Kick-off: robot vacuum cleaner

Two retail brands want a slim robot vacuum cleaner for flats with low furniture, where an upright cleaner does not reach. We make small moulded gear drives and appliance parts. This is our first complete appliance, so it should fill our own moulding and gearbox lines and need few new tools. Plan for 50,000 a year at a works cost below €45.

What it must do:

- Pass under furniture 80 mm clear of the floor. The body, soft bristles aside, is at most 360 mm wide. It weighs at most 2.5 kg, so that anyone can carry it.
- Clean hard floors and short carpet in orderly lanes, with 1,200 Pa of suction, and fetch dirt from skirting boards and corners. No stored map is asked for.
- Run 2 hours on a charge from a 14.4 V lithium-ion pack, at a mean draw of 18 W.
- Travel at 0.2 m/s or more and cross door sills 15 mm high.
- Hold at least 0.35 litre of dust, up to 0.15 kg. The user empties it with one hand, and clears hair without tools. The battery must not be reachable without a tool.
- Feel contact with furniture, keep off stairs, and stop its drives when lifted.
- Survive a hand leaning on its top with 50 N.

It must use our existing dock. The dock gives 19 V through two sprung contacts, 72 mm apart, which press upward 50 mm behind the robot's foremost point. It sends a 38 kHz infrared beacon. The same 19 V adapter must also plug straight into the robot, with a 5.5 x 2.1 mm plug.

Expect dust, hair, grit and damp kitchen floors at 5 to 40 °C.

Processes and suppliers are open. Please come back with a layout, the drive sizes and an honest list of what still needs testing.

# The design

**What fits under 80 mm**

Height decides most of this robot. At the front I need a battery, a board above it and a top cover. Four 18650 cells, two high, take 36.8 mm. With the belly 11 mm off the floor, a 2 mm door, a foam pad, the bay's roof and the board with its plugs, the top comes out at 70 mm. A laser turret adds about 20 mm, which makes 90. So the robot steers by a gyroscope and wheel encoders, which is enough for lanes without a map and is cheaper. Laying all four cells flat would lower the front by 18 mm, but take twice the floor area. It would gain nothing overall, because the dust bin's lid at 62.8 mm and the fan duct at 62.4 mm need the same height.

The body is round. A square-fronted one of the same width sweeps its corners far outside its own track when it turns. I stop at 320 mm, or 322 over the rubber bumper strips, because the bin already holds enough at that size. The bin slides out at the rear. One that lifts out of the top would need a large hole there, just where the frame's ribs hold the bin down.

The shells are moulded ABS. A 1 mm steel base of this diameter would weigh 0.63 kg, a quarter of the allowance.

**Wheels that drop and climb**

I estimate 2.2 kg. About 6.6 N of sprung weight rests on each wheel and the rest on a front caster. Each wheel sits on an arm 55.5 mm long, which can drop 24 degrees: 55.5 x sin 24° = 22.6 mm. A tension spring pulls 11.5 N on a 24 mm lever, so the tyre presses down with 11.5 x 24/55.5 = 5 N. That is less than the weight, so on a flat floor the arm rests on its upper stop and the height stays defined.

The motor's axis is the arm's pivot, so its leads only twist. The arm is also the gearbox: four spur stages give 3 x 3 x 2.5 x 2.5 = 56.25. A brushed 370 motor of 3 mN m at 5,100 rpm then gives about 90 rpm, or 0.27 m/s on the 58 mm tyre, and about 0.11 N m at 65% efficiency. To lift a wheel that carries 7.8 N over 15 mm takes 7.8 N x 25.4 mm = 0.20 N m. I allow 0.3 N m for short peaks, which asks 8 mN m of the motor. At that peak the last pinion's teeth carry 0.3/0.012 = 25 N, about 22 MPa in acetal. The 5 mm steel axle runs in two bronze bushes. Brushless wheel motors would last longer, but the €45 decides for brushed ones.

**Brushes and their drives**

The roller is 38 mm across and 144 long, with three TPE fins and three bristle rows. Its motor lies on the roller's side of the gearbox, ahead of the roller's chamber and above it. Motor and chamber radii add up to 37.6 mm, but the two reducing stages alone span only 25.3. An idler stretches the train to 43.5 mm. The ratio is 6.5 and the roller turns at 1,200 rpm.

Two side brushes of 76 mm radius reach 5 mm beyond the strips at the sides and about 41 mm beyond them on the diagonal. Their ratio of 40.5 gives 150 rpm. Their four intermediate gears are the same piece as the wheel drives' first gear, so one mould serves six places in each robot. The side and roller gearboxes are acetal, and their nylon output gears run straight in the housings without bushes.

**Air path and bin**

Air goes from the roller chamber through a flap into the bin, up through mesh, foam and a pleated filter, then forward through the duct to the fan. At 15,000 rpm a 56 mm impeller has a tip speed of 44 m/s, so the ideal pressure is 1.2 x 44² = 2,300 Pa. With backward blades and losses I expect about half, 1,150 Pa, which falls short by 50. So the fan has a 12 W motor and turns at 16,000 rpm: 1,150 x (16/15)² = 1,310 Pa. That leaves little for leaks, and soft foam seals both bin ports. About 1,440 mm² of foam at 5 kPa pushes the bin back with 7 N. A sprung hook behind the rear rim holds it, and one thumb releases it.

**Touching, seeing, docking**

The bumper moves back 4 mm against one leaf spring and works two switches. Five infrared pairs look ahead and three look down. A switch in each wheel housing trips after 14 mm of drop and tells the controller that the robot is lifted. Two nickelled brass plates, 72 mm apart, lie 50 mm behind the nose for the dock. Four receivers look for its beacon. A jack in the right wall takes the adapter.

The main board lies over the battery with its sockets round the edge. Battery, 19 V and roller plugs are of different series, so that none fits a socket that would harm it. All motors together peak at 5.3 A, behind a 6.3 A fuse.

**Making it**

At 50,000 a year, moulds pay for every shell and gear. Most walls have 0.6 degrees of draft. The chassis needs a slide on each of four sides for its bin ports, wall slots and the leaf spring's seat. The roller's core, its fins and the scraper keep one section, so they are extruded and cut. Seals are die cut, and the leaf spring and charging plates are stamped.

Assembly is mostly from above. Caster, cliff sensors and switch panel go into the chassis first, then the brush drives, fan, duct, complete wheel modules, wall sensors and board. The bin slides in, and six screws from below close the top frame. Bumper, top disc, battery, roller, guard and side brushes follow. The user pulls off the roller guard by a finger dish. The battery door has two screws. The side brushes have none, since hair winds up under them too: each soft hub pushes onto a square that is 0.2 mm too large for it.

**Check against the brief**

- Height 80 mm: met, 70.9 over the key's bezel, or 75.9 once raised. Width 360 mm: met, 322.
- Mass 2.5 kg: estimated at 2.2, to be weighed.
- Suction 1,200 Pa: not shown. The calculated 1,310 Pa at 16,000 rpm is only 9% more, before leaks, and rests on my guess of half the ideal pressure. It is to be tested, and if it falls short, the impeller or its speed must grow before release.
- Two hours: 43.2 Wh / 20 W = 2.16 h, to be tested. The fan would take 8.6 W at 15,000 rpm, but takes 8.6 x (16/15)³ = 10.4 W at 16,000, so the mean draw is 20 W and misses the 18 W asked for: is that allowed? Cells of 2.6 Ah would last only 37.4 Wh / 20 W = 1.87 h, so the pack has dearer ones of 3 Ah. With every motor at its working current, 1.82 A, even these last only 3/1.82 = 1.65 h, so carpet will fall short. Two hours there take 2 x 1.82 = 3.64 Ah or a lower draw: must they hold on carpet too?
- Speed: met by calculation, 0.27 m/s.
- Sills of 15 mm: missed if they are square. The nose is 11.3 mm off the floor and the belly 11, so square sills stop at 11 mm at best, and 15 mm needs a bevel. The roller guard hangs lower, at 5.5 mm, and its front is steep, only 30 degrees off upright: how it gets over a sill must be worked out too. The body must ride 5 mm higher, which still leaves 4 mm under furniture. Wheels, caster, brushes and guard must be worked out for that height, and the dock's reach tested. Tyre grip on the edge is to be tested.
- Dust: met, about 0.4 litre in the space under and beside the filter tray. Carrying 0.15 kg by the bin's grip is to be tested.
- Bin and roller without tools, battery only with one: met. Emptying with one hand: missed, since one hand takes the bin out, but the two clasps of its lid need the other. The lid needs a hinge and one catch that the carrying hand can open, and must hold the filter tray, which would otherwise fall out with the dust. Hair under a side brush: met by calculation. The stretched hub grips about 60 mm² of its square at 0.7 MPa, so with a friction of 0.3 it pulls off at 60 x 0.7 x 0.3 = 13 N, by its arms. The motor's peak puts only 0.1/0.076 = 1.3 N on a bristle's tip. Moulding scatter and creep of the TPU can halve the grip, so its hold is to be tested.
- Skirting and corners: the brushes reach the skirting, but end about 25 mm short of the tip of a square corner; pick-up there, on open hard floor and on short carpet is to be tested. Longer bristles would catch in the caster: may that tip stay unswept? Lanes depend on gyroscope drift, also to be tested.
- Stairs: to be tested. The sensors look down in front only, so the robot may reverse only over floor it has just crossed.
- Lifting: the switches are there; the stop is to be tested.
- Contact: to be tested. The leaf has no preload, and friction of 0.4 N against 0.33 N/mm could leave the bumper 1 mm short of its rest. The leaf's wings must be set more than 0.4/0.33 = 1.2 mm further out, so that its preload beats the friction.
- 50 N on top: over a wheel, a rib passes it to the housing. With 6.6 N of weight added and the spring's 5 N taken off, the arm's stop lug then carries 52 x 55.5/25 = 115 N, about 14 MPa in bending. The whole path, and a push on the middle, are to be tested.
- Dock contacts and adapter plug: met in position and size. Homing on the beacon: to be tested. Dust, hair and grit in the drives, damp floors and 5 to 40 °C: to be tested.
- Cost below €45: not costed yet, which must be done before release. Brushed motors, the shared gear and bearings without bushes serve it. Few new tools: missed, since more than fifty different pieces need moulds, and shared gears save only a few. Small pieces of one plastic must share moulds; how many tools remain has to be worked out.

One more trade-off: the wheels stand 30 mm behind the centre, because the arms trail from pivots beside the fan. When the robot turns on the spot its nose swings wide, so it must back off from a wall first.

To the buyer: the model that follows doesn't have the greater ride height, the lid for one hand, the preloaded leaf or the shared moulds yet. All four hold up its release, the moulds because the cost hangs on their number.

design.py (build123d, millimetres) builds the pieces and their assembly, and ends with product, the parts list, where each made piece names the folder of its shop programs. Its other words: bodies: what moves as one, the first standing still; joins: how the copies of a body hold; joints: a tree, each at 0 in the pose drawn; stops: copies that meet at the end of a range; couples: gears, screws, belts and cables; followers: pushed along until they touch; rolls: how it runs on the floor; springs: their two ends; cables: drawn only; order: each copy with the way it comes from, and how far; show: about six seconds of the product at work; along: threaded on before the wire is fixed; bends: pressed aside as the other moves; limbs: a latch, tab or flap that bends as part of its piece; yearly: how many are made in a year; spec: the ratings, loads, sizes and flows of such a product; drives: what moves each axis; tools: tool points with their payload. Part 1 of 4:

FILE: design.py
"""Slim round robot vacuum cleaner. X is its right, Y forward, Z up; the origin is on the floor under its centre."""
from functools import cache
from math import acos, asin, atan2, copysign, cos, degrees, dist, pi, radians, sin, sqrt, tan

from build123d import *


# Moulding and fastening
DRAFT = 0.6
LEAN = tan(radians(DRAFT))
SHUT_OFF = 3.5                                  # the draft of a window's edges, where the halves of a mould meet on each other
SHUT_LEAN = tan(radians(SHUT_OFF))
CORNER, SMALL_CORNER, RIB_ROOT = 1.2, 0.9, 0.6  # inside corners, about half the wall: of the chassis, of the smaller mouldings, and at ribs and blades
GATE_POCKET = (8, 0.5)                          # width and depth: it keeps a gate's vestige off the piece beside it
PRESS, KNURLED, CRUSH = 0.04, 0.06, 0.09        # interference: plain, on a knurl, of pegs that yield
PLAY = 0.2                                      # running clearance of moulded bores
LEAD_IN = 0.3
BOSS, PILOT, CLEAR, PILOT_DEPTH = 6, 2.3, 3.2, 9        # for 2.9 x 9.5 thread-forming screws
SMALL_BOSS, SMALL_PILOT, SMALL_CLEAR = 5, 1.75, 2.5     # for 2.2 x 6.5 thread-forming screws
WASHER = (8, 2.7, 0.8)                          # ISO 7093 M2.5

# Body
RADIUS, HEIGHT = 160, 70
BELLY, FLOOR, SKIRT, SEAM = 11, 13.5, 17, 63    # underside, top of the floor, foot of the side wall, its top
WALL_FOOT, WALL_LEAN = 3, 0.5                   # tall walls thin from both sides toward the top
SEAM_LINE = 0.6                                 # the groove under the top frame
BELLY_R = 141
NOSE_R, REBATE_R, REBATE = 147.7, 140, 13.8     # the wall behind the bumper, and the step for its retainer
REAR_END, BUMPER_END = -3.5, 6                  # the gap at each side
RIM_R, RIM_EDGE, GROOVE, DISC_R = 144.5, 68.5, 65, 138
DECK, DECK_TOP, DECK_R = 65.5, 67.5, 134        # top frame under the disc
DISC_CHAMFER = (2, 1.2)
DISC_HOOKS, DISC_CATCH = (45, 135, 212, 328), 55
TOWERS, TOWER_TOP = [(s * x, y) for s in (1, -1) for x, y in ((99, -81), (104, 60), (58, 118))], 54.5
KEY_Y, BEZEL, KEY, KEY_BACK = 90, (45, 20), (39, 14), 66.3
BEZEL_GATE_Y = 20.7                             # on the bezel's foot
KEY_BOARD, KEY_PEGS, PEG, KEY_LAMP = (16, 58), [(0, -5), (0, 5)], 2, (4.6, 3, 1.4)
SIDE_WINDOW, SIDE_WINDOW_ANGLES = (15.2, 18.4), (190, 350)
SLOT, SLOT_PITCH, SLOT_RISE, SLOT_Z, SLOT_DEPTH = (9.6, 3.2), 4.1, 6.3, 41, 0.6
SLOTS_AT, SLOT_ROWS = 211.5, (4, 5, 4)
VENTS_AT, VENT_ROWS = 339, (3, 4, 3, 4, 3)      # exhaust in the right wall
PANEL_AT, PANEL_R, PANEL_Z, PANEL_WALL = 323, 155.3, 42, 2      # plate for switch and jack
PANEL_MOUTH, PANEL_HALF, PANEL_FOOT, PANEL_EDGE = 18, 21, 28, 3.2
ROCKER_X, ROCKER_HOLE, JACK_X, JACK_HOLE = -8, (12.8, 19.1), 10, 8.2    # 19 x 13 rocker; 5.5 x 2.1 jack with M8 x 1

# Bumper
BUMPER_FOOT, BUMPER_WALL, BUMPER_TRAVEL, BUMPER_LEAN = 13.5, 2.6, 4, 0.6
LIP_END = 30                                    # behind this, the bumper's roof has no lip
BUMPER_FLOAT = 2.5                              # its travel to each side
STRIPS, STRIP_R, STRIP_SEAT, STRIP_END = {"upper": (63.2, 67.4), "lower": (17, 24)}, 162, 158.9, 18
PANE_Z, PANE_END, PANE_CORNER, PANE_SKIN, PANE_LEDGE = (29.5, 53.5), 38, 5, 1.2, 2
LIP_R, BEAD_TOP, BEAD_HALF, NOSE_STOP = 146.5, 66.8, 12, 149.5  # the bumper's lip hooks behind beads on the frame
RETAINER_R, RETAINER_FOOT, RETAINER_BOSS_TOP, LIFTER = 146, 11.3, 21, 4
RETAINER_SCREWS = [(x, sqrt(154.8 ** 2 - x ** 2)) for x in (-128, -45, 45, 128)]
LEAF, LEAF_Y, LEAF_Z, LEAF_PEG = (0.3, 5), 149.7, 28, 5          # thickness and width of the return spring
LEAF_ROOT, LEAF_SET, LEAF_TIP, LEAF_TURN, LEAF_BEND = 9, 3, 3, 35, 2
BUMP_SWITCHES, BUMP_SWITCH_R = (63, 117), 146

# Lever microswitch, KW10 size
SWITCH, SWITCH_HOLES, SWITCH_FOOT = (12.8, 6.5, 5.8), [(-3.25, 0), (3.25, 0)], 1.5
LEVER_PIVOT, LEVER, LEVER_TIP, LEVER_FREE = (-5.2, 5.6), 15, 1.2, 18

# Infrared sensors
EYE_Z, EYE_R, OBSTACLE_EYES, FRONT_RECEIVERS = 41.5, 144.1, (26, 49, 90, 131, 154), (77, 103)
CLIFF_Z, CLIFF_R, CLIFF_EYES = 23.5, 137, (27, 90, 153)
EYE_BOARD, EYE_HOLES, EYE_PEGS, EYE_PEG, EYE_PITCH = (30, 12), [(-12, 0), (12, 0)], [(0, -4), (0, 4)], 1.5, 6
EYE_NECK, EYE_FLANGE, EYE_NOSE = (13, 12, 3.4), (17, 12, 4.9), (13, 7.6, 7)       # width, height, reach from the board
SMALL_BOARD, EYE_SOCKET, EYE_SOCKET_PITCH = 1.0, -6.9, 1        # a JST SH socket on the back of each board
EYE_BAR = (3, 1.2)                              # behind the pane: it keeps each emitter's reflection from its receiver

# Dust bin
BAY, BAY_FRONT, BAY_FLOOR_END = 86.5, -71, -134         # half width and front wall at the floor
BIN, BIN_FRONT, BIN_FOOT, BIN_R, BIN_WALL = 86.6, -73.9, 13.6, 159.7, 2
BIN_CORNER, BIN_BEAD = 2.5, (0.3, 1.4)          # the bead runs along the tub's rim
BIN_TOP, LID_UNDER, LID_TOP = 55, 60.3, 62.8
LID_NOTCHES, NOTCH_DEPTH = ((20, 40), (50, 58)), 1.3
TAB_X, TAB, TAB_FOOT, TAB_WALL, PIP, PIP_Z, PIP_BITE, PIP_CROWN = 56, 12.5, 45.5, 1.6, 4, 48.7, 0.7, 0.3
CLASP_X, CLASP, CLASP_FOOT, BARB_Z, BARB = 74, (10, 1.4), 38, 42, (5.4, 3, 0.7)     # the lid's two spring clasps, and the tub's barbs
LID_GATE_X, GATE_TAB = 60, (6, 2.1, 2)          # the lid is fed through a tab on its free front: width, reach, height
LID_LIP = 0.7                                   # keeps the shut lid from sliding off its pips
LATCH_GATE, LATCH_SILL, LATCH_WELL, LATCH_WELL_FRONT = 16.5, 34, 18, -134
LATCH_BACK, LATCH_FOOT, LATCH_ROOF, LATCH_LIP, LATCH_TRAVEL = -156.3, 31.05, 57, (15.3, 45.5, -160.8), 3.5
LATCH_FRONT, LATCH_POST, LATCH_POST_TOP = -141.3, (0, -138.3), 56.85     # a washer on this post keeps the latch in the tub
HOOK, HOOK_TOP, HOOK_RAMP, OVERTRAVEL = 6, 65.6, 30, 0.8        # the gaskets hold the bin back against its hook
LATCH_PLAY = 0.1                                # to its guide ribs
GRIP, GRIP_TOP, GRIP_FRONT = 30, 25.5, -133
LATCH_SPRING, LATCH_SPRING_Y = (7, 0.5), -150
INLET, OUTLET = (63, 20, 31), (46, 55, 60)      # half width, foot, top; the inlet is as wide as the roller's bristles
GASKET, GASKET_WEB = 4.5, 3                     # all seals are soft EPDM sealing foam, 5 kPa at 26%: 7 N on the bin
TRAY, TRAY_FOOT, TRAY_WALL = (-50, 50, -123.3, -77.3), 40.5, 1.5
TRAY_POSTS, TRAY_KEY_X, TRAY_KEY = (-117.5, -94), 30, (1.5, 6, 12)     # two finger ribs keep a reversed tray from going in
FILTER_SEAL, SEAL_GAP, SEAL_WIDTH = 2, 1.4, 4   # foam between the filter's tray and the lid and tub
MESH, FOAM, PLEATS, PAPER = 0.3, 3, 31, 0.5
FILTER_SIZE = TRAY[1] - TRAY[0] - 2 * TRAY_WALL - 0.4, TRAY[3] - TRAY[2] - 2 * TRAY_WALL - 0.4
FLAP_STUDS, FLAP_STUD, FLAP_HEAD, FLAP_STUD_Z, FLAP = (-45, 0, 45), 2.5, 3.5, 38, 0.8
FLAP_STRAP, FLAP_LAP = (3, 4, 0.5), 1           # it hangs on a thin strap under each stud, and 20 Pa open it
MAGNET, MAGNET_AT = (6, 3), (77, -80)           # its axis lies along the reed switch

# Gearboxes: module and teeth of each stage
SHIFT, THINNING = 0.3, 0.1
PINION = 12
FIRST, THIRD, LAST = (0.5, 36), (0.7, 30), (0.8, 30)
SIDE_GEAR, ROLLER_GEAR = (0.5, 54), (0.7, 26)
PLATE, GEAR_GAP, PIN, PIN_SEAT = 1.8, 0.5, 2, 1.985
PIN_SLOT = (2.5, 2.05)                          # takes up the scatter of the distance between two pins
PIN_FOOT, WHEEL_PIN, SIDE_PIN, ROLLER_PIN = 0.7, 20, 14, 12     # the floor under the pins, and their lengths
FACE = (3, 3, 4, 4.7)                           # face width in each layer
LAYER = [PLATE + GEAR_GAP * (k + 1) + sum(FACE[:k]) for k in range(4)]
# Motor faces: shaft, diameter and height of the bearing boss, pitch and thread of the two holes
FACE_370, FACE_385 = (2, 6.4, 1.5, 17, 3), (2.3, 10, 2, 16, 2.5)


def centres(stage, other=PINION):
    return stage[0] * (stage[1] + other) / 2


# The robot's weight, 6.6 N a wheel against 5 N of spring, holds the arms on their upper stops; unloaded, the tyres hang lower
# Wheel module. Its frame: origin on the pivot at the housing's inner face, x forward, z outward
MODULE_X, PIVOT_Y, WHEEL_R, TYRE_WIDTH, DROP = 93.5, 25, 29, 16, 24
WHEEL_PINS = [-centres(FIRST), -2 * centres(FIRST), -2 * centres(FIRST) - centres(THIRD)]
AXLE_X = WHEEL_PINS[2] - centres(LAST)
PARTITION, CASE_AT, CASE_DEPTH, CASE_R, WHEEL_AT, HOUSING_DEPTH = 2, 2.5, 19.3, 13.2, 24.5, 42
HOUSING_R, HOUSING_FRONT, HOUSING_FOOT, HOUSING_WALL = WHEEL_R + 2.8, 15.7, -16, 2.3
HOUSING_SCREWS, HOUSING_EARS, EAR_Z, EAR, EAR_HOLE = [(12.5, 28.5), (-80.3, 24.8)], (22, -94), 21, (2.5, 10), 5
CASE_SCREWS = [(x, s * y) for x, y in ((-18, 12.2), (-60, 16.5)) for s in (-1, 1)]      # the front pair lies inside the arm, which slides over sills
SLEEVE, TRUNNION, LUG, LUG_R, LUG_ANGLE = 27.8, 8, 5, 25, 165
HORN, SPRING_POST, POST, POST_TOP, SPRING_AT, WHEEL_SPRING = (0, 24), (-68, 24), 5, 20, 10, (8, 0.7)
DROP_SWITCH, DROP_SEAT, DROP_FINGER, DROP_WIRES = (1.2, 13.9), 4, (12, 3.6), (6, 28.5)   # the switch trips 14 mm down
AXLE, AXLE_FLAT, AXLE_ENDS, AXLE_KNURL, HUB_SEAT, CLIP_GROOVE = 5, 1.8, (3, 38.5), (10, 20), (26, 36), 3.2
AXLE_GROOVE = HUB_SEAT[1] + 0.1, HUB_SEAT[1] + 0.8      # DIN 6799 clip 3.2
BUSH, BUSH_AT = (8, 4), (3.5, 21.3)             # ISO 2795 bush 5 x 8 x 4
RIM, TREAD_R, LUGS, TYRE_STRETCH = WHEEL_R - 4.5, WHEEL_R - 1.7, 36, 0.6
WHEEL_MOTOR = (24.4, 31)

# Roller
ROLLER_Y, ROLLER_R, ROLLER_HALF, CORE_HALF, CORE, CORE_BORE = -46, 19, 72, 68, 22, 7
CHAMBER_R, CHAMBER_ENDS, CHAMBER_WALL = 21.5, (-74, 78), 2.2
ROLLER_CASE_X, ROLLER_TILT, ROLLER_MOTOR, ROLLER_CASE_DEPTH = -76.8, 33, (27.7, 38), 10.6
ROLLER_AXES = [0, centres(ROLLER_GEAR, ROLLER_GEAR[1]), centres(ROLLER_GEAR, ROLLER_GEAR[1]) + centres(ROLLER_GEAR)]
ROLLER_AXES.append(ROLLER_AXES[2] + centres(FIRST))     # output, idler, compound gear, motor
ROLLER_EARS = [(-63.5, 24), (8.5, 43)]          # y and z of the two seats
SQUARE, BEARING_BLOCK, BEARING_X, BEARING_WELL = 5, 8, 74, 87.3
GUARD, GUARD_FOOT, GUARD_WINDOW, CATCH_X, CATCH_Z, CATCH = (-76.3, 91, -68.1, -11), 5.5, (69.5, 16), (-55, 55), 21, (9, 1.3, 0.8)
TONGUE, GUARD_SLOPE, RAMP_HALF = (8, 2, 2.5), 30, 73.5          # the guard's rear tongues: width, thickness, reach
FINGER_DISH, FINGER_DISH_Y = (22, 11, 3.2), -8.5                # in the belly, at the guard's front edge
ROLLER_AXLE = (3, 16, 5, 1)                     # ISO 2341 pin: shank, length, head, its height
FRONT_CATCH_Y, FELT = -17.5, (12, 3.1, 2)

# Side brushes
BRUSH_AT, BRUSH_R, BRUSH_ARM, BRUSH_ARM_Z = (90, 90), 76, 28, 7.8
BRUSH_HUB, BRUSH_FOOT, BRUSH_GRIP = 14, 5, 0.2  # the soft hub's square is this much smaller than the gear's, so that it holds and still pulls off by hand
BRUSH_TURN = 3 * 360 / SIDE_GEAR[1]
TUFT, TUFT_DEPTH = 3, 8
SIDE_PINS = [-centres(FIRST), -2 * centres(FIRST)]
SIDE_OUT = SIDE_PINS[1] - centres(SIDE_GEAR)
SIDE_FOOT, SIDE_DEPTH, SIDE_SHAFT, SIDE_JOURNAL, SIDE_MOTOR = 18, 13.1, 7, 5.5, (32, 19.5)
SIDE_TOP = SIDE_FOOT + PLATE + SIDE_DEPTH
SIDE_SCREWS, BRUSH_SEAT = [(-24, -17.5), (-24, 17.5), (16, 0)], (8.5, 12.5)
SQUARE_GATE = (1.7, 1.2)                        # the gate on the end of the gear's square: its place in x and y, and its diameter

# Fan and duct
FAN_AT, IMPELLER, FAN_INLET, BLADES = (6, 13.5), 56, 26, 9
FAN_FOOT, FAN_TOP, FAN_WALL, DUCT_TOP, DUCT_END = 30, 43, 1.7, 60, -65.2
VOLUTE = (32.5, 34.5, 1, -18, 38)               # the spiral's two radii and their offset, the tongue, the outlet's end
FAN_FEET, DUCT_SCREWS, FAN_MOTOR_SCREWS = [(40, 9), (-30, 27), (-33, -26)], [(26.5, 24), (-35.8, 8.5), (33, -14.2)], [(-17, 0), (17, 0)]
GROMMET, GROMMET_SLEEVE, FAN_MOTOR_SEAT = (8, 6, 1.5), (4, 3), 25

# Caster, battery, charging plates and main board
CASTER_Y, CASTER_R, CASTER_WIDTH, TRAIL, FORK_R, FORK_PLATE, FORK_TOP, STEM, SOCKET_TOP = 111, 9, 12, 5, 16.5, 19.6, 26, 4, 38
RUNNER_FOOT, RUNNER_ANGLE = 3.5, 32             # the fork's cheeks lift the nose over sills of 11 mm; one of 15 mm needs a bevel
BATTERY_Y, BATTERY_BAY, BAY_ROOF, CELL, PACK_LENGTH, BATTERY_PAD = 71, (82, 38), 51.2, 18.4, 70.6, (56, 30, 2)
PACK_X, SOCKET_X, SOCKET_Y, SOCKET_SILL, BATTERY_SOCKET = -5.3, 36.6, 89.8, 22, (6, 9, 10)     # the pack plugs in inside its bay
PACK_RIB_X = PACK_X + PACK_LENGTH / 2 + 1.4     # two ribs keep the pack off its plug
DOOR, DOOR_SCREWS, DOOR_SEAT = (88, 42), [(-47, BATTERY_Y), (47, BATTERY_Y)], 15.5
CONTACTS, CONTACT, CONTACT_TAB, CONTACT_BEND = [(-36, 112), (36, 112)], (15, 18, 0.4), 4, 0.4
BOARD, BOARD_Z, BOARD_THICK = (-56, 56, 40, 110), 55, 1.6
BOARD_HOLES = [(-32, 45), (32, 45), (-50, 99), (50, 99)]
# Sockets round the main board: the middle of the mouth, and the way that it faces
PLUGS = {"left wheel": (-56, 55, 180), "left brush": (-56, 71, 180), "left receivers": (-56, 83, 180),
         "right wheel": (56, 57, 0), "right brush": (56, 71, 0), "right receivers": (56, 83, 0),
         "roller": (-43, 40, 270), "fan": (-19, 40, 270), "bin": (23, 40, 270), "jack": (42, 40, 270),
         "bumper": (-40, 110, 90), "cliff": (-27, 110, 90), "key": (-12.5, 110, 90), "obstacle": (4, 110, 90),
         "battery": (20.4, 110, 90), "switch": (32.7, 110, 90), "plates": (42.4, 110, 90)}
# Molex Micro-Fit, 8 A, for the battery's current; JST XH for 19 V; JST EH, 3 A, for the roller alone; all others are JST PH, 2 A. No plug fits a socket that would harm it.
PLUG_SERIES = {"battery": "Micro-Fit", "switch": "Micro-Fit", "jack": "XH", "plates": "XH", "roller": "EH"}
SOCKET_PEG = (3, 4.6)                           # a Micro-Fit socket's peg, and how far behind the mouth it lies


# Sketches and features
def block(x0, x1, y0, y1, r=0):
    with BuildSketch() as s:
        with Locations(((x0 + x1) / 2, (y0 + y1) / 2)):
            RectangleRounded(abs(x1 - x0), abs(y1 - y0), r) if r else Rectangle(abs(x1 - x0), abs(y1 - y0))
    return s.sketch


def blocks(w, h, *places, r=0):
    with BuildSketch() as s:
        with Locations(*(places or [(0, 0)])):
            RectangleRounded(w, h, r) if r else Rectangle(w, h)
    return s.sketch


def rounds(d, *places):
    with BuildSketch() as s:
        with Locations(*(places or [(0, 0)])):
            Circle(d / 2)
    return s.sketch


def oval(length, width, turn=0):
    with BuildSketch() as s:
        SlotOverall(length, width, rotation=turn)
    return s.sketch


def outline(*points):
    """A polygon; a third number rounds that corner."""
    area = sum(a[0] * b[1] - a[1] * b[0] for a, b in zip(points, points[1:] + points[:1]))
    with BuildSketch() as s:
        Polygon(*(p[:2] for p in (points if area > 0 else points[::-1])), align=None)
        for x, y, r in (p for p in points if any(p[2:])):
            fillet(s.vertices().sort_by_distance((x, y, 0))[0], r)
    return s.sketch


def polar(r, angle, about=(0, 0)):
    return about[0] + r * cos(radians(angle)), about[1] + r * sin(radians(angle))


def belt(*circles):
    """The outline of a belt round circles (x, y, r), given anticlockwise."""
    pairs = list(zip(circles, circles[1:] + circles[:1]))
    sides = [degrees(atan2(b[1] - a[1], b[0] - a[0]) - acos((a[2] - b[2]) / dist(a[:2], b[:2]))) for a, b in pairs]
    with BuildSketch() as s:
        with BuildLine():
            for (a, b), before, side in zip(pairs, sides[-1:] + sides, sides):
                CenterArc(a[:2], a[2], before, (side - before) % 360)
                Line(polar(a[2], side, a), polar(b[2], side, b))
        make_face()
    return s.sketch


def drafted(sketch, z0, z1, draft=DRAFT, corner=0):
    """The sketch at z0, drawn in by the draft on its way to z1, where its edge is rounded by corner."""
    solids = []
    for face in sketch.faces():
        face = face if face.normal_at().Z > 0 else -face
        way = (0, 0, abs(z1 - z0))
        solid = Solid.extrude_taper(face, way, draft) if draft else Solid.extrude(face, way)
        if corner:
            solid = solid.fillet(corner, solid.edges().group_by(Axis.Z)[-1])
        solids.append((solid if z1 > z0 else solid.mirror(Plane.XY)).moved(Pos(0, 0, z0)))
    return solids[0] if len(solids) == 1 else Compound(solids)


def pad(sketch, z0, z1, draft=DRAFT, at=(Location(),), corner=0):
    add([place * drafted(sketch, z0, z1, draft, corner) for place in at])


def pocket(sketch, z0, z1, draft=DRAFT, at=(Location(),), corner=0):
    add([place * drafted(sketch, z0, z1, draft, corner) for place in at], mode=Mode.SUBTRACT)


def blend(r):
    """Rounds the corners in which the last feature meets the piece."""
    fillet(edges(Select.NEW), r)


def rooted(sketch, z0, z1, r):
    """A pad with a fillet round its root, on a foot that sinks into the wall beneath it."""
    box, beyond = sketch.bounding_box(), r + 0.2
    with BuildPart() as part:
        pad(block(box.min.X - beyond, box.max.X + beyond, box.min.Y - beyond, box.max.Y + beyond), z0, z0 - 1, 0)
        pad(sketch, z0 - 0.5, z1)
        blend(r)
    return part.part


def eased(solid, r, mouth):
    """A room with all its edges rounded, but for those of its mouth, which faces that way."""
    rim = solid.faces().sort_by(Axis((0, 0, 0), mouth))[-1].edges()
    return solid.fillet(r, [edge for edge in solid.edges() if edge not in rim])


def turned(*profile):
    """A solid of revolution about Z from (r, z) points."""
    return Solid.revolve((Plane.XZ * outline(*profile)).face(), 360, Axis.Z)


def bore(d, z0, z1, *places, lean=0):
    """Round holes from z0 to z1, with a lead-in at z0; deep ones narrow by their lean."""
    way = 1 if z1 > z0 else -1
    hole = turned((0, z0), (d / 2 + LEAD_IN, z0), (d / 2, z0 + way * LEAD_IN), (d / 2 - lean * abs(z1 - z0), z1), (0, z1))
    add([hole.moved(Pos(*p)) for p in places or [(0, 0)]], mode=Mode.SUBTRACT)


def pegs(d, z0, z1, *places, at=(Location(),), lean=0):
    """Round pegs from z0 to z1, with a lead-in at z1."""
    way, tip = 1 if z1 > z0 else -1, d / 2 - lean * abs(z1 - z0)
    peg = turned((0, z0), (d / 2, z0), (tip, z1 - way * LEAD_IN), (tip - LEAD_IN, z1), (0, z1))
    add([place * Pos(*p) * peg for place in at for p in places or [(0, 0)]])


def along_x(sketch, x0, x1, draft=0):
    """A prism from a sketch of (y, z)."""
    return Plane.YZ * drafted(sketch, x0, x1, draft)


def along_y(sketch, y0, y1, draft=0, corner=0):
    """A prism from a sketch of (x, z)."""
    return Plane.XZ * drafted(sketch, -y0, -y1, draft, corner)


def facing(*angles):
    """Turns +Y toward each angle round the body."""
    return [Rot(0, 0, a - 90) for a in angles]


def both_hands(*places):
    return [(s * x, y) for s in (1, -1) for x, y in places]


def spot(place, x=0, y=0, z=0):
    return tuple(round(v, 3) for v in (place * Pos(x, y, z)).position)


def way(place, x=0, y=0, z=1):
    return [round(b - a, 4) for a, b in zip(place.position, (place * Pos(x, y, z)).position)]


# Frames of the modules. The left wheel module is the right one's mirror image, so its y points down.
WHEEL_FRAME = {s: Location(Plane((s * MODULE_X, PIVOT_Y, WHEEL_R), (0, 1, 0), (s, 0, 0))) for s in (1, -1)}
SIDE_FRAME = {s: Location(Plane((s * BRUSH_AT[0], BRUSH_AT[1], SIDE_TOP), (-s, -1, 0), (0, 0, -1))) * Pos(-SIDE_OUT, 0) for s in (1, -1)}
ROLLER_FRAME = Location(Plane((ROLLER_CASE_X, ROLLER_Y, ROLLER_R), (0, 1, 0), (-1, 0, 0)))
ROLLER_TRAIN = ROLLER_FRAME * Rot(0, 0, -ROLLER_TILT)
ROLLER_AXIS = Location(Plane((0, ROLLER_Y, ROLLER_R), (0, 1, 0), (1, 0, 0)))
FAN_FRAME = Pos(*FAN_AT)
OUTWARD = Location(Plane((0, 0, 0), (-1, 0, 0), (0, 1, 0)))     # z along +Y, y up
FLIP = Rot(180, 0, 0)


# Chassis
def rear_half(end):
    """All that lies behind y = end, drafted both ways from the parting."""
    half = block(-2 * RADIUS, 2 * RADIUS, -2 * RADIUS, end)
    return drafted(half, SKIRT, HEIGHT + 5).fuse(drafted(half, SKIRT, 0))


@cache
def chassis_skin():
    rear = turned((0, BELLY), (BELLY_R, BELLY), (RADIUS, SKIRT), (RADIUS - WALL_LEAN, SEAM - SEAM_LINE), (RADIUS - WALL_LEAN - SEAM_LINE, SEAM), (0, SEAM)) & rear_half(REAR_END)
    nose = turned((0, BELLY), (REBATE_R - 0.1, BELLY), (REBATE_R, REBATE), (NOSE_R - 0.1, REBATE), (NOSE_R, SKIRT), (NOSE_R - WALL_LEAN, SEAM), (0, SEAM))
    return rear.fuse(nose)


def chassis_room():
    side, nose, step = RADIUS - WALL_FOOT, NOSE_R - WALL_FOOT + 0.1, FLOOR - BELLY
    rear = turned((0, FLOOR), (BELLY_R - 0.4, FLOOR), (side, SKIRT + 1.7), (side + WALL_LEAN, SEAM + 1), (0, SEAM + 1))
    rear &= drafted(block(-2 * RADIUS, 2 * RADIUS, -2 * RADIUS, REAR_END - 2.4), SEAM + 2, 0)
    front = turned((0, FLOOR), (REBATE_R - step, FLOOR), (REBATE_R - step + 0.1, REBATE + step), (nose, REBATE + step, CORNER), (nose + WALL_LEAN, SEAM + 1), (0, SEAM + 1))
    bay = drafted(block(-BAY - 3.1, BAY + 3.1, -RADIUS - 10, BAY_FRONT + 3, CORNER + 2.8), BELLY + 1, SEAM + 2)
    return eased(rear - bay, CORNER, (0, 0, 1)).fuse(front - drafted(block(-RADIUS, RADIUS, -RADIUS, REAR_END - 12), 0, HEIGHT, 0))


def opening(sketch_at, z0, z1):
    """A notch that widens upward from its sill at z0; sketch_at(g) is its outline, g larger all round."""
    return drafted(sketch_at((z1 - z0) * LEAN), z1, z0)


def bay_floor(z0, z1):
    """The plan of the floor under the bin, drawn in from z0 to z1."""
    return drafted(rounds(2 * BELLY_R + 4), z0, z1) & drafted(block(-RADIUS, RADIUS, BAY_FLOOR_END, 0), z0, z1)


def bin_bay():
    """Its corners are rounded as far as the floor reaches."""
    bay = opening(lambda g: block(-BAY - g, BAY + g, -RADIUS - 30, BAY_FRONT + g), FLOOR, SEAM + 1)
    return bay - ((bay - eased(bay, CORNER, (0, 0, 1))) & bay_floor(FLOOR, HEIGHT))


def wall_notches():
    """Seats of the sensors, bumper switches, side windows and switch panel; all are open at the top."""
    def notch(half, y0, y1, sill):
        return opening(lambda g: block(-half - g, half + g, y0, y1), sill, SEAM + 1)
    eye = notch(EYE_NECK[0] / 2 + 0.15, NOSE_R - 4, NOSE_R + 1, EYE_Z - EYE_NECK[1] / 2)
    switch = notch(SWITCH[0] / 2 + 1, NOSE_R - 4, NOSE_R + 1, SEAM - SWITCH[2] - 0.7)
    window = notch(SIDE_WINDOW[0] / 2, RADIUS - 4, RADIUS + 1, SEAM - SIDE_WINDOW[1])
    panel = facing(PANEL_AT)[0] * notch(PANEL_MOUTH, PANEL_R, RADIUS + 1, PANEL_FOOT + 2)
    return [*(p * eye for p in facing(*OBSTACLE_EYES, *FRONT_RECEIVERS)), *(p * switch for p in facing(*BUMP_SWITCHES)), *(p * window for p in facing(*SIDE_WINDOW_ANGLES)), panel]


def socket_wall(top):
    """The battery bay's front wall, where it leans in beside the socket's notch."""
    foot = BATTERY_Y + BATTERY_BAY[1] / 2 + 0.5
    section = outline((foot, DOOR_SEAT), (foot + 1, DOOR_SEAT), (foot + 1, top), (foot - (top - DOOR_SEAT) * SHUT_LEAN, top))
    return along_x(section, PACK_RIB_X, BATTERY_BAY[0] / 2 + 0.5)


def socket_notch():
    """The seat of the battery socket, open at the top."""
    half, wall = BATTERY_SOCKET[0] / 2 + 0.05, BATTERY_Y + BATTERY_BAY[1] / 2
    reach = socket_wall(SEAM).fuse(drafted(block(0, BATTERY_BAY[0], wall + 1, wall + 3.5), SEAM, DOOR_SEAT))
    return opening(lambda g: block(SOCKET_X - half - g, SOCKET_X + half + g, BATTERY_Y, wall + 5), SOCKET_SILL, SEAM) & reach


def chamber(grow):
    """The roller's room, round in front and square against the bin bay."""
    r, foot = CHAMBER_R + grow, BELLY + grow / 2 if grow else BELLY - 1
    with BuildSketch() as section:
        with BuildLine():
            Polyline((ROLLER_Y + r, ROLLER_R), (ROLLER_Y + r + 0.15, foot), (BAY_FRONT - 1, foot), (BAY_FRONT - 1, ROLLER_R + r), (ROLLER_Y, ROLLER_R + r))
            RadiusArc((ROLLER_Y, ROLLER_R + r), (ROLLER_Y + r, ROLLER_R), r)
        make_face()
    plan = block(CHAMBER_ENDS[0] - grow - 0.3, CHAMBER_ENDS[1] + grow + 0.3, BAY_FRONT + 2.7 - grow / 2, 0)
    return along_x(section.sketch, -BAY, BAY) & drafted(plan, BELLY - 1, SEAM)


def drive_gate():
    """The slot by which the roller's drive peg passes the chamber's end wall."""
    return drafted(block(ROLLER_CASE_X - 0.6, CHAMBER_ENDS[0] + 2, ROLLER_Y - 5.5, ROLLER_Y + 5.5), BELLY - 1, ROLLER_R + 4.6, SHUT_OFF)


def roller_case_well(top=FLOOR):
    return drafted(block(ROLLER_CASE_X - 14, ROLLER_CASE_X, ROLLER_Y - 13, ROLLER_Y + 15.5), BELLY - 1, top, 0)


def slot_field(middle, rows):
    """Staggered rows of slots round the wall, all sunk crosswise, the way that their slide draws."""
    out = []
    for row, count in enumerate(rows):
        for k in range(count):
            x, y = polar(RADIUS, middle + (k - (count - 1) / 2) * SLOT_PITCH)
            shape = Pos(y, SLOT_Z + (row - (len(rows) - 1) / 2) * SLOT_RISE) * oval(SLOT[0] * abs(x) / RADIUS, SLOT[1])
            out.append(along_x(shape, x + copysign(3.5, x), x - copysign(7, x), DRAFT))
    return out


def bay_windows():
    """Dirty-air throat, clean-air port and the two seats of the roller guard's tongues."""
    half_seat = TONGUE[0] / 2 + 0.3
    return [block(-half, half, z0, z1, 2) for half, z0, z1 in (INLET, OUTLET)] + [block(x - half_seat, x + half_seat, FLOOR, FLOOR + TONGUE[1] + 1) for x in CATCH_X]


def catch_ways():
    """The way of each of the guard's catches up to its ledge; it leans as they swing, so that they bend no more than 1."""
    way_up = outline(*((FRONT_CATCH_Y + u, z) for u, z in ((-3.5, BELLY - 1), (1.7, BELLY - 1), (0.1, CATCH_Z - 0.6), (-2.5, CATCH_Z - 0.6))))
    return [along_x(way_up, -BAY, BAY) & drafted(blocks(CATCH[0] + 1, 20, (x, FRONT_CATCH_Y)), BELLY - 1, CATCH_Z, SHUT_OFF) for x in CATCH_X]


def motor_notches():
    """Room for each wheel motor over the rim of its well."""
    return [drafted(blocks(3, 14.4, (s * (MODULE_X - 1.5), PIVOT_Y)), SKIRT, SKIRT - 2, SHUT_OFF) for s in (1, -1)]


def panel_slot(play):
    """The tapered slot down which the switch panel slides."""
    return opening(lambda g: block(-PANEL_HALF - play - g, PANEL_HALF + play + g, PANEL_R - PANEL_EDGE - play - g, PANEL_R + play + g), PANEL_FOOT, SEAM)


def column(d, top, root, crown=0, floor=FLOOR):
    """A round boss, d across at its top, with a fillet at its root; crown rounds its top edge."""
    foot = d / 2 + (top - floor) * LEAN
    return turned((0, floor - 1), (foot + root + 0.2, floor - 1), (foot + root + 0.2, floor), (foot, floor, root), (d / 2, top, crown), (0, top))


def posts(seats):
    """Screw posts (x, y, top) on the floor; tall ones are cored from below."""
    add([Pos(x, y) * column(BOSS, z, SMALL_CORNER) for x, y, z in seats])
    holes = [drafted(rounds(PILOT, (x, y)), z, max(z - PILOT_DEPTH, BELLY + 1.5)) for x, y, z in seats]
    cores = [drafted(rounds(3.9, (x, y)), BELLY, z - PILOT_DEPTH - 1.5) for x, y, z in seats if z > 25]
    add(holes + cores, mode=Mode.SUBTRACT)


def make_chassis():
    well_x, well_y = (MODULE_X - 0.3, MODULE_X + HOUSING_DEPTH + 2.3), (PIVOT_Y + AXLE_X - HOUSING_R - HOUSING_WALL - 0.3, PIVOT_Y + HOUSING_FRONT + HOUSING_WALL + 0.3)
    side_screws = [spot(SIDE_FRAME[s], *p)[:2] for s in (1, -1) for p in SIDE_SCREWS]
    cliff_screws = [spot(f, x, CLIFF_R + y)[:2] for f in facing(*CLIFF_EYES) for x, y in EYE_HOLES]
    cliffs = [f * Pos(0, CLIFF_R) for f in facing(*CLIFF_EYES)]
    caster, battery = (0, CASTER_Y), (0, BATTERY_Y)
    bearing_half = BEARING_BLOCK / 2 + 0.3
    with BuildPart() as part:
        add(chassis_skin())
        add(chassis_room(), mode=Mode.SUBTRACT)
        # humps over the roller and the caster
        add(eased(chamber(CHAMBER_WALL), 2 * CORNER, (0, -1, 0)))
        blend(CORNER)
        add(Pos(*caster) * column(2 * FORK_R + 5.6, FORK_TOP + 2.3, CORNER, CORNER + 2.2))
        # walls and bosses that run out into the sloping belly
        inner = [*(drafted(block(s * (well_x[0] - 2), s * (well_x[1] + 2), well_y[0] - 2, well_y[1] + 2), BELLY + 1, SKIRT) for s in (1, -1)),
                 *(f * drafted(blocks(EYE_NOSE[0] + 4, EYE_NOSE[1] + 4), BELLY + 1, CLIFF_Z - EYE_FLANGE[2] - 0.2) for f in cliffs),
                 *drafted(rounds(SMALL_BOSS + 0.3, *cliff_screws), BELLY + 1, CLIFF_Z).solids(),
                 *(facing(PANEL_AT)[0] * drafted(block(s * (PANEL_MOUTH + 0.5), s * (PANEL_HALF + 2.8), PANEL_R - PANEL_EDGE - 2.5, RADIUS + 2), BELLY + 1, SEAM) for s in (1, -1))]
        add([solid & chassis_skin() for solid in inner])
        add(bin_bay(), mode=Mode.SUBTRACT)
        add(drafted(block(-BAY - 0.04, BAY + 0.04, -RADIUS - 10, BAY_FRONT), BELLY - 1, FLOOR) - bay_floor(FLOOR, 0), mode=Mode.SUBTRACT)
        # the two stops of the bin, which it meets after its hook has clicked in
        stop = BIN_FRONT + OVERTRAVEL
        add([along_x(outline((BAY_FRONT + 1, FLOOR - 1), (stop - 0.44, FLOOR - 1), (stop - 0.21, 35), (BAY_FRONT + 1, 35)), x - 1, x + 1) for x in (-75, 75)])
        # roller chamber, with the pocket of the far bearing and the ledges of the front catches
        pad(block(CHAMBER_ENDS[1] - 3, BEARING_WELL + 2.2, ROLLER_Y - bearing_half - 2.2, ROLLER_Y + bearing_half + 2.2, 3), BELLY + 1, ROLLER_R + bearing_half + 2, corner=2)
        blend(SMALL_CORNER)
        pad(blocks(CATCH[0] + 4, 3, *[(x, FRONT_CATCH_Y + 1.6) for x in CATCH_X]), BELLY + 1, CATCH_Z)
        add([eased(chamber(0), CORNER, (0, 0, -1)), drive_gate(), roller_case_well(FLOOR + CORNER)], mode=Mode.SUBTRACT)
        pocket(block(CHAMBER_ENDS[1] - 3, BEARING_WELL, ROLLER_Y - bearing_half, ROLLER_Y + bearing_half, CORNER), BELLY - 1, ROLLER_R + BEARING_BLOCK / 2 + 0.1, corner=SMALL_CORNER)
        add(catch_ways(), mode=Mode.SUBTRACT)
        add([along_y(window, BAY_FRONT - 2, BAY_FRONT + 3.6) for window in bay_windows()], mode=Mode.SUBTRACT)
        pad(blocks(FINGER_DISH[0] + 4.2, FINGER_DISH[1] + 4.2, (0, FINGER_DISH_Y), r=6), BELLY + 1, BELLY + FINGER_DISH[2] + 2)
        pocket(blocks(*FINGER_DISH[:2], (0, FINGER_DISH_Y), r=4), BELLY, BELLY + FINGER_DISH[2])
        # battery bay, door seat and caster well
        add(rooted(blocks(DOOR[0] + 4.6, DOOR[1] + 4.6, battery, r=4), FLOOR, DOOR_SEAT + 2, SMALL_CORNER))
        add([Pos(*place) * column(14.5, DOOR_SEAT + 2, SMALL_CORNER) for place in DOOR_SCREWS])
        pad(blocks(BATTERY_BAY[0] + 5, BATTERY_BAY[1] + 5, battery, r=3.6), DOOR_SEAT, BAY_ROOF + 2, corner=SMALL_CORNER + 2)
        pad(rounds(BOSS + 0.2, *DOOR_SCREWS), DOOR_SEAT, DOOR_SEAT + PILOT_DEPTH + 1.5)
        add(Pos(*caster) * column(STEM + 4.8, SOCKET_TOP, CORNER, floor=FORK_TOP + 2.3))
        pocket(door_outline(0.3), BELLY, DOOR_SEAT)
        pocket(blocks(BATTERY_BAY[0] + 0.8, BATTERY_BAY[1] + 0.8, battery, r=1.5), DOOR_SEAT, BAY_ROOF, corner=SMALL_CORNER)
        add(socket_wall(BAY_ROOF + 0.5))
        pad(blocks(1.8, 6, *[(PACK_RIB_X, BATTERY_Y + s * (BATTERY_BAY[1] / 2 - 2)) for s in (1, -1)]), BAY_ROOF + 1, DOOR_SEAT + 1)
        pocket(rounds(2 * FORK_R + 1.6, caster), BELLY, FORK_TOP, corner=CORNER)
        bore(STEM + PLAY, FORK_TOP, SOCKET_TOP, caster)
        bore(PILOT, DOOR_SEAT, DOOR_SEAT + PILOT_DEPTH, *DOOR_SCREWS, lean=LEAN)
        pocket(blocks(CONTACT_TAB + 0.6, 1.6, *[(x, y + s * (CONTACT[1] / 2 + 1.1)) for x, y in CONTACTS for s in (1, -1)]), BELLY, FLOOR, 0)
        # towers for the frame's screws, seats of the side drives, posts for the other modules
        add([Pos(*place) * column(10.7, TOWER_TOP, CORNER) for place in TOWERS])
        add([Pos(*place) * column(9.9, SIDE_FOOT, SMALL_CORNER) for place in side_screws])
        pocket(rounds(7.6, *TOWERS), BELLY, TOWER_TOP - 2.5)
        pocket(rounds(6.4, *side_screws), BELLY, SIDE_FOOT - 2)
        pocket(rounds(CLEAR, *TOWERS, *side_screws), BELLY, TOWER_TOP, 0)
        pocket(rounds(SIDE_SHAFT + 4, *both_hands(BRUSH_AT)), BELLY, FLOOR, 0)
        pad(blocks(BOSS + 0.6, 6, *[(x, y + 3) for x, y in BOARD_HOLES[:2]]), DOOR_SEAT + 1, BAY_ROOF + 1)
        fillet(edges(Select.NEW).sort_by(SortBy.LENGTH)[-4:], RIB_ROOT)
        posts([*((s * (MODULE_X + EAR_HOLE), PIVOT_Y + x, EAR_Z) for s in (1, -1) for x in HOUSING_EARS),
               *((ROLLER_CASE_X - EAR_HOLE, y, z) for y, z in ROLLER_EARS),
               *((FAN_AT[0] + x, FAN_AT[1] + y, FAN_FOOT - GROMMET[2]) for x, y in FAN_FEET),
               *((x, y, BOARD_Z) for x, y in BOARD_HOLES)])
        # wheel wells and cliff windows
        add([drafted(block(s * well_x[0], s * well_x[1], *well_y), BELLY - 1, SKIRT) for s in (1, -1)] + motor_notches(), mode=Mode.SUBTRACT)
        pocket(blocks(EYE_NOSE[0] + 0.6, EYE_NOSE[1] + 0.6), BELLY - 1, CLIFF_Z, at=cliffs)
        bore(SMALL_PILOT, CLIFF_Z, CLIFF_Z - 7, *cliff_screws, lean=LEAN)
        add([*wall_notches(), socket_notch()], mode=Mode.SUBTRACT)
        # seat of the bumper's leaf spring
        add(along_y(blocks(2 * LEAF_ROOT - 2, LEAF[1], (0, LEAF_Z)), NOSE_R - 1.5, LEAF_Y))
        pegs(PEG, LEAF_Y - 1, LEAF_Y + 1.5, (-LEAF_PEG, LEAF_Z), at=[OUTWARD])
        add(along_y(rounds(SMALL_PILOT, (0, LEAF_Z)), LEAF_Y, NOSE_R - 4), mode=Mode.SUBTRACT)
        # blind slots on the left; exhaust slots and the switch panel on the right
        slot_floor = turned((0, SKIRT), (RADIUS - SLOT_DEPTH, SKIRT), (RADIUS - WALL_LEAN - SLOT_DEPTH, SEAM), (0, SEAM))
        add([slot - slot_floor for slot in slot_field(SLOTS_AT, SLOT_ROWS)] + slot_field(VENTS_AT, VENT_ROWS), mode=Mode.SUBTRACT)
        add(facing(PANEL_AT)[0] * panel_slot(0.1), mode=Mode.SUBTRACT)
    return part.part


def make_switch_panel():
    """y points outward from the body's axis."""
    with BuildPart() as part:
        add(panel_slot(0) & along_y(block(-PANEL_HALF, PANEL_HALF, PANEL_FOOT, SEAM), PANEL_R - 5, PANEL_R + 1))
        for y0, y1 in ((PANEL_R, RADIUS), (PANEL_R - PANEL_WALL, PANEL_R - 6)):
            add(along_y(block(-PANEL_MOUTH, PANEL_MOUTH, PANEL_FOOT, SEAM), y0, y1), mode=Mode.SUBTRACT)
        for hole in (blocks(*ROCKER_HOLE, (ROCKER_X, PANEL_Z)), rounds(JACK_HOLE, (JACK_X, PANEL_Z))):
            add(along_y(hole, PANEL_R, PANEL_R - PANEL_WALL), mode=Mode.SUBTRACT)
    return part.part


def door_outline(grow):
    with BuildSketch() as s:
        add(blocks(DOOR[0] + 2 * grow, DOOR[1] + 2 * grow, (0, BATTERY_Y), r=2))
        add(rounds(10 + 2 * grow, *DOOR_SCREWS))
    return s.sketch


def make_battery_door():
    with BuildPart() as part:
        pad(door_outline(0), BELLY, DOOR_SEAT)
        pocket(blocks(BATTERY_BAY[0] + 1, BATTERY_BAY[1], (0, BATTERY_Y), r=1), DOOR_SEAT, BELLY + 2)
        pocket(rounds(6.4, *DOOR_SCREWS), BELLY, DOOR_SEAT - 2)
        pocket(rounds(CLEAR, *DOOR_SCREWS), BELLY, DOOR_SEAT, 0)
    return part.part


def make_battery_pad():
    with BuildPart() as part:
        pad(blocks(*BATTERY_PAD[:2], r=2), 0, BATTERY_PAD[2], 0)
    return part.part


def contact_strip(folded):
    """The charging plate with a tab at each end, straight as stamped or folded over the floor. Its back lies on z = 0."""
    t, half, r, floor, toe = CONTACT[2], CONTACT[1] / 2, CONTACT_BEND, FLOOR - BELLY, 2.5
    with BuildPart() as part:
        pad(blocks(*CONTACT[:2], r=1.5), -t, 0, 0)
        with BuildSketch() as tab:
            with BuildLine():
                root = CenterArc((half, r), r + t / 2, -90, 90)
                if folded:
                    Line(root @ 1, (half + r + t / 2, floor - r))
                    CenterArc((half, floor - r), r + t / 2, 0, 90)
                    Line((half, floor + t / 2), (half - toe, floor + t / 2))
                else:
                    Line(root @ 1, (half + r + t / 2, floor - r + pi / 2 * (r + t / 2) + toe))
            trace(line_width=t)
        leg = along_x(tab.sketch, -CONTACT_TAB / 2, CONTACT_TAB / 2)
        add([leg, leg.mirror(Plane.XZ)])
    return part.part


def make_charging_plate():
    return contact_strip(True)


# Top frame, disc and key
def rim_section(outer, edge):
    """The crown of the rim and of the bumper, from the outer wall to the groove."""
    return (outer, edge - 0.8), (outer - 0.8, edge), (RIM_R + 0.8, HEIGHT), (RIM_R + 0.05, HEIGHT - 0.7)


def disc_slots():
    return [f * drafted(block(-5, 5, DECK_R - 4, DECK_R), DECK_TOP + 1, SEAM, 0) for f in facing(*DISC_HOOKS)]


def make_top_frame():
    outer = RADIUS - WALL_LEAN
    with BuildPart() as part:
        add(turned((0, DECK), (DECK_R - 0.1, DECK), (DECK_R, SEAM), (NOSE_R - WALL_LEAN, SEAM), (NOSE_R - WALL_LEAN - 0.05, GROOVE),
                   (DISC_R - 0.5, GROOVE), (DISC_R - 0.6, DECK_TOP), (0, DECK_TOP)))
        # the rear rim, hollow underneath: the latch hooks behind three ribs on its skirt
        add(turned((RIM_R - 0.05, SEAM), (outer, SEAM), *rim_section(outer - 0.06, RIM_EDGE)) & rear_half(REAR_END))
        hollow = turned((LIP_R + 0.8, SEAM), (outer - 2, SEAM), (outer - 2.05, RIM_EDGE - 2.1), (LIP_R + 0.9, HEIGHT - 2.4))
        add(hollow & rear_half(REAR_END - 2), mode=Mode.SUBTRACT)
        pad(block(-0.6, 0.6, 1 - outer, LATCH_BACK - 0.05), SEAM, RIM_EDGE - 1.5, 0, at=[Pos(x, 0) for x in (1.5 - HOOK, 0, HOOK - 1.5)])
        # beads behind which the bumper hooks; the middle one centres it, and is its rear stop too
        bead = turned((LIP_R - 1, SEAM), (NOSE_STOP + 2, SEAM), (NOSE_STOP + 2, BEAD_TOP), (LIP_R, BEAD_TOP), (LIP_R, GROOVE), (LIP_R - 1, GROOVE))
        add([f * (bead & drafted(block(-BEAD_HALF, BEAD_HALF, DECK_R, NOSE_STOP), SEAM, BEAD_TOP)) for f in facing(42, 90, 138)])
        switches = [f * Pos(0, BUMP_SWITCH_R) for f in facing(*BUMP_SWITCHES)]
        pad(block(-7, 7, -2, 4), SEAM, GROOVE, at=switches)
        pegs(PEG + CRUSH, SEAM, SEAM - SWITCH[2], *SWITCH_HOLES, at=switches)
        # fingers that keep the sensors and the switch panel down in their notches
        pad(block(-10, 10, PANEL_R - PANEL_WALL, PANEL_R), DECK_TOP + 0.3, SEAM, at=facing(PANEL_AT))
        pad(block(-5.5, 5.5, NOSE_R - 2.6, NOSE_R - 0.7), SEAM, EYE_Z + EYE_NECK[1] / 2 + 0.2, at=facing(*OBSTACLE_EYES, *FRONT_RECEIVERS))
        pad(rounds(BOSS + 0.4, *TOWERS), DECK + 0.5, TOWER_TOP)
        bore(PILOT, TOWER_TOP, DECK - 0.5, *TOWERS, lean=LEAN)
        # ribs that stiffen the deck and keep the bin down
        pad(blocks(1.4, 160, *[(x, -42) for x in (-45, -15, 15, 45)]), DECK + 0.5, SEAM)
        pad(blocks(170, 1.4, (0, 0), (0, -90)), DECK + 0.5, SEAM)
        # a rib over each wheel takes a load on the top straight into its housing
        pad(blocks(1.4, 50, *both_hands((MODULE_X + WHEEL_AT + TYRE_WIDTH / 2, PIVOT_Y + AXLE_X + 25))), DECK + 0.5, WHEEL_R + HOUSING_R + HOUSING_WALL - 0.25)
        pad(block(-5, 5, DECK_R, DECK_R + 2), SEAM, DISC_CATCH, at=facing(*DISC_HOOKS))
        add(disc_slots(), mode=Mode.SUBTRACT)
        pocket(blocks(KEY_BOARD[0] + 6, KEY_BOARD[1] + 6, (0, KEY_Y), r=3), DECK_TOP, DECK, 0)
    return part.part


def make_top_disc():
    across, down = DISC_CHAMFER
    arm = DECK_R - 0.1
    with BuildPart() as part:
        add(turned((0, DECK_TOP), (DISC_R, DECK_TOP), (DISC_R - 0.03, HEIGHT - down), (DISC_R - across, HEIGHT), (0, HEIGHT)))
        pocket(Pos(0, KEY_Y) * oval(BEZEL[0] - 2, BEZEL[1] - 2, 90), HEIGHT, DECK_TOP, 0)
        hook = along_x(outline((arm - 1.6, DECK_TOP), (arm, DECK_TOP), (arm, DISC_CATCH), (arm + 0.7, DISC_CATCH), (arm + 0.7, DISC_CATCH - 0.6),
                               (arm - 0.4, DISC_CATCH - 2.5), (arm - 1.3, DISC_CATCH - 2.5)), -5, 5) & drafted(block(-4, 4, 0, RADIUS), DECK_TOP, 0)
        add([f * hook for f in facing(*DISC_HOOKS)])
    return part.part

def make_key_bezel():
    with BuildPart() as part:
        pad(oval(*BEZEL, 90), HEIGHT, HEIGHT + 0.9, 40)
        pad(oval(BEZEL[0] - 2.1, BEZEL[1] - 2.1, 90), HEIGHT, DECK_TOP, 0)
        pocket(oval(KEY[0] + 0.4, KEY[1] + 0.4, 90), DECK_TOP, HEIGHT + 1, 0)
    return part.part


def make_key():
    """A touch key with a start end and a home end."""
    with BuildPart() as part:
        pad(oval(KEY[0] + 3, KEY[1] + 3, 90), KEY_BACK, DECK_TOP)
        pad(oval(*KEY, 90), DECK_TOP, HEIGHT + 0.5)
        chamfer(part.edges().group_by(Axis.Z)[-1], 0.3)
        # a notch at each end of the flange clears the vestige of the bezel's gate
        pocket(blocks(3, 1.2, (0, BEZEL_GATE_Y), (0, -BEZEL_GATE_Y)), DECK_TOP, KEY_BACK)
        pegs(PEG - PLAY, KEY_BACK, KEY_BACK - 2, *KEY_PEGS)
        pocket(blocks(*KEY_LAMP[:2]), KEY_BACK, KEY_BACK + KEY_LAMP[2])
    return part.part


def make_side_window():
    """z points outward from the body's axis, y up from the window's middle."""
    w, h = SIDE_WINDOW
    back = RADIUS - WALL_FOOT
    with BuildPart() as part:
        pad(blocks(w - 0.1, h), back, RADIUS, 0)
        add(along_y(rounds(2 * RADIUS - 0.8), -h, h), mode=Mode.INTERSECT)
        pad(block(-w / 2 - 2, w / 2 + 2, -h / 2 - 2, h / 2), back, back - 1.4, 0)
        pocket(blocks(EYE_NOSE[0] + PLAY, EYE_NOSE[1] + PLAY), back - 1.4, back + 0.7, 0)
    return part.part


# Bumper
def bumper_shell(under, depth):
    """The layer of the bumper's wall that begins `under` its outer face."""
    r, top = RADIUS - under, RADIUS - under - BUMPER_LEAN
    return turned((r - depth, BUMPER_FOOT), (r, BUMPER_FOOT), (top, RIM_EDGE - 0.3), (top - depth, RIM_EDGE - 0.3))


def bumper_inside(z):
    return RADIUS - BUMPER_WALL - BUMPER_LEAN * (z - BUMPER_FOOT) / (RIM_EDGE - 0.3 - BUMPER_FOOT)


def pane_outline(inset):
    return along_x(block(PANE_END + inset, 2 * RADIUS, PANE_Z[0] + inset, PANE_Z[1] - inset, PANE_CORNER - inset), -2 * RADIUS, 2 * RADIUS)


def strip_band(which, grow=0):
    z0, z1 = STRIPS[which]
    return along_x(block(STRIP_END - grow, 2 * RADIUS, z0 - grow, z1 + grow, 1), -2 * RADIUS, 2 * RADIUS)


def make_bumper():
    roof, close, wide = RIM_EDGE - 1.9, BEAD_HALF + 0.3, BEAD_HALF + BUMPER_FLOAT
    with BuildPart() as part:
        add(turned((RADIUS, BUMPER_FOOT), *rim_section(RADIUS - BUMPER_LEAN, RIM_EDGE + 0.5), (RIM_R, GROOVE + 0.1), (LIP_R, GROOVE + 0.1), (LIP_R, HEIGHT - 2.3),
                   (bumper_inside(roof), roof, CORNER), (bumper_inside(BUMPER_FOOT), BUMPER_FOOT)))
        add(drafted(block(-2 * RADIUS, 2 * RADIUS, BUMPER_END - 0.3, 2 * RADIUS), HEIGHT + 1, 0), mode=Mode.INTERSECT)
        pad(blocks(1.6, 4.4, *[(x, NOSE_STOP + BUMPER_TRAVEL + 2.17) for x in (-8, 8)]), roof + 0.8, SEAM - 1)
        # two splayed ribs centre it on the middle bead at rest, and let it float sideways as it gives
        root, knee, end = LIP_R - 1, LIP_R + 1.7, RADIUS - 3.5
        guide = drafted(outline((close, root), (close, root + 0.5), (wide, knee), (wide, end), (wide + 1.6, end), (wide + 1.6, knee - 0.7), (close + 1.8, root)), roof + 1.4, GROOVE + 0.15, 0)
        add([guide, guide.mirror(Plane.YZ)])
        pad(rounds(SMALL_BOSS + 0.8, *RETAINER_SCREWS), RETAINER_BOSS_TOP, BUMPER_FOOT)
        bore(SMALL_PILOT, BUMPER_FOOT, RETAINER_BOSS_TOP - 1.2, *RETAINER_SCREWS, lean=LEAN)
        # the lip is left off where the lifters for these bosses pass
        lip = turned((RIM_R - 1, GROOVE), (LIP_R + 0.05, GROOVE), (LIP_R + 0.05, HEIGHT - 2.3), (RIM_R - 1, HEIGHT - 2))
        add([lip & drafted(block(x - LIFTER, x + LIFTER, 0, RADIUS), SEAM, HEIGHT, 0) for x, _ in RETAINER_SCREWS], mode=Mode.SUBTRACT)
        add(lip & drafted(block(-RADIUS, RADIUS, 0, LIP_END), SEAM, HEIGHT), mode=Mode.SUBTRACT)
        add([bumper_shell(-1, 1 + PANE_SKIN) & pane_outline(0), bumper_shell(-1, 5) & pane_outline(PANE_LEDGE)], mode=Mode.SUBTRACT)
        # a nick in the rebate's top edge clears the vestige of the window's gate
        add(bumper_shell(-1, 1 + PANE_SKIN) & along_y(blocks(GATE_POCKET[0], 2 * GATE_POCKET[1], (0, PANE_Z[1])), RADIUS + 1, RADIUS - 3, DRAFT), mode=Mode.SUBTRACT)
        # a light barrier across the window before each obstacle sensor
        foot, top = (bumper_inside(z) for z in (PANE_Z[0], roof))
        bars = turned((foot - EYE_BAR[1], PANE_Z[0]), (foot + 0.2, PANE_Z[0]), (top + 0.2, roof + 0.5), (top - EYE_BAR[1], roof + 0.5))
        half = EYE_BAR[0] / 2 + (HEIGHT - EYE_Z) * LEAN
        add([bars & f * drafted(block(-half, half, NOSE_R, RADIUS), HEIGHT, SKIRT) for f in facing(*OBSTACLE_EYES)])
        seat = turned((STRIP_SEAT, BUMPER_FOOT), (STRIP_R, BUMPER_FOOT), (STRIP_R, HEIGHT), (STRIP_SEAT, HEIGHT))
        add([seat & strip_band(which) for which in STRIPS], mode=Mode.SUBTRACT)
    return part.part


def make_bumper_window():
    with BuildPart() as part:
        for under, depth, inset in ((0, PANE_SKIN, 0.1), (PANE_SKIN, 1, PANE_LEDGE + 0.2)):
            z0, z1 = PANE_Z[0] + inset + 0.02, PANE_Z[1] - inset - 0.02
            r0, r1 = (bumper_inside(z) + BUMPER_WALL - under for z in (z0, z1))
            add(turned((r0, z0), (r1, z1), (r1 - depth, z1 - 0.1), ((r1 if under else r0) - depth, z0 + 0.1)) & pane_outline(inset))
    return part.part


def strip(which):
    z0, z1 = STRIPS[which]
    with BuildPart() as part:
        add(turned((STRIP_SEAT, z0), (STRIP_R - 0.6, z0), (STRIP_R, z0 + 0.6), (STRIP_R, z1 - 0.6), (STRIP_R - 0.6, z1), (STRIP_SEAT, z1)))
        add(strip_band(which), mode=Mode.INTERSECT)
    return part.part


def make_upper_strip():
    return strip("upper")


def make_lower_strip():
    return strip("lower")


def make_bumper_retainer():
    with BuildPart() as part:
        add(turned((RETAINER_R, BUMPER_FOOT), (RETAINER_R + 0.1, RETAINER_FOOT), (RADIUS - 2, RETAINER_FOOT), (RADIUS - 1, BUMPER_FOOT - 1), (RADIUS - 0.9, BUMPER_FOOT)))
        add(drafted(block(-2 * RADIUS, 2 * RADIUS, BUMPER_END + 0.3, 2 * RADIUS), BUMPER_FOOT, 0), mode=Mode.INTERSECT)
        pocket(rounds(4.8, *RETAINER_SCREWS), RETAINER_FOOT, BUMPER_FOOT - 1.3, 0)
        pocket(rounds(SMALL_CLEAR, *RETAINER_SCREWS), RETAINER_FOOT, BUMPER_FOOT, 0)
    return part.part


def leaf_wing():
    """The straight length of each wing, which brings its crest onto the bumper's wall."""
    t, a = LEAF[0], radians(LEAF_SET)
    span = 2 * LEAF_BEND + t
    x, y = LEAF_ROOT + span * sin(a), LEAF_Y + t + LEAF_BEND - span * cos(a)
    along = x * cos(a) + y * sin(a)
    return -along + sqrt(along ** 2 - x ** 2 - y ** 2 + (bumper_inside(LEAF_Z + LEAF[1] / 2) - LEAF_BEND - t) ** 2)


def make_leaf_spring():
    """Its back lies on z = 0, and its wings run along x."""
    t, mid = LEAF[0], LEAF_BEND + LEAF[0] / 2
    with BuildPart() as part:
        with BuildSketch() as half:
            with BuildLine():
                flat = Line((0, t / 2), (LEAF_ROOT, t / 2))
                root = JernArc(flat @ 1, flat % 1, mid, LEAF_SET)
                wing = PolarLine(root @ 1, leaf_wing(), LEAF_SET)
                crest = JernArc(wing @ 1, wing % 1, mid, -LEAF_TURN)
                PolarLine(crest @ 1, LEAF_TIP, LEAF_SET - LEAF_TURN)
            trace(line_width=t)
        wing = along_y(half.sketch, -LEAF[1] / 2, LEAF[1] / 2)
        add([wing, wing.mirror(Plane.YZ)])
        pocket(rounds(SMALL_CLEAR), 0, t, 0)
        pocket(rounds(PEG + PLAY, (-LEAF_PEG, 0), (LEAF_PEG, 0)), 0, t, 0)
    return part.part
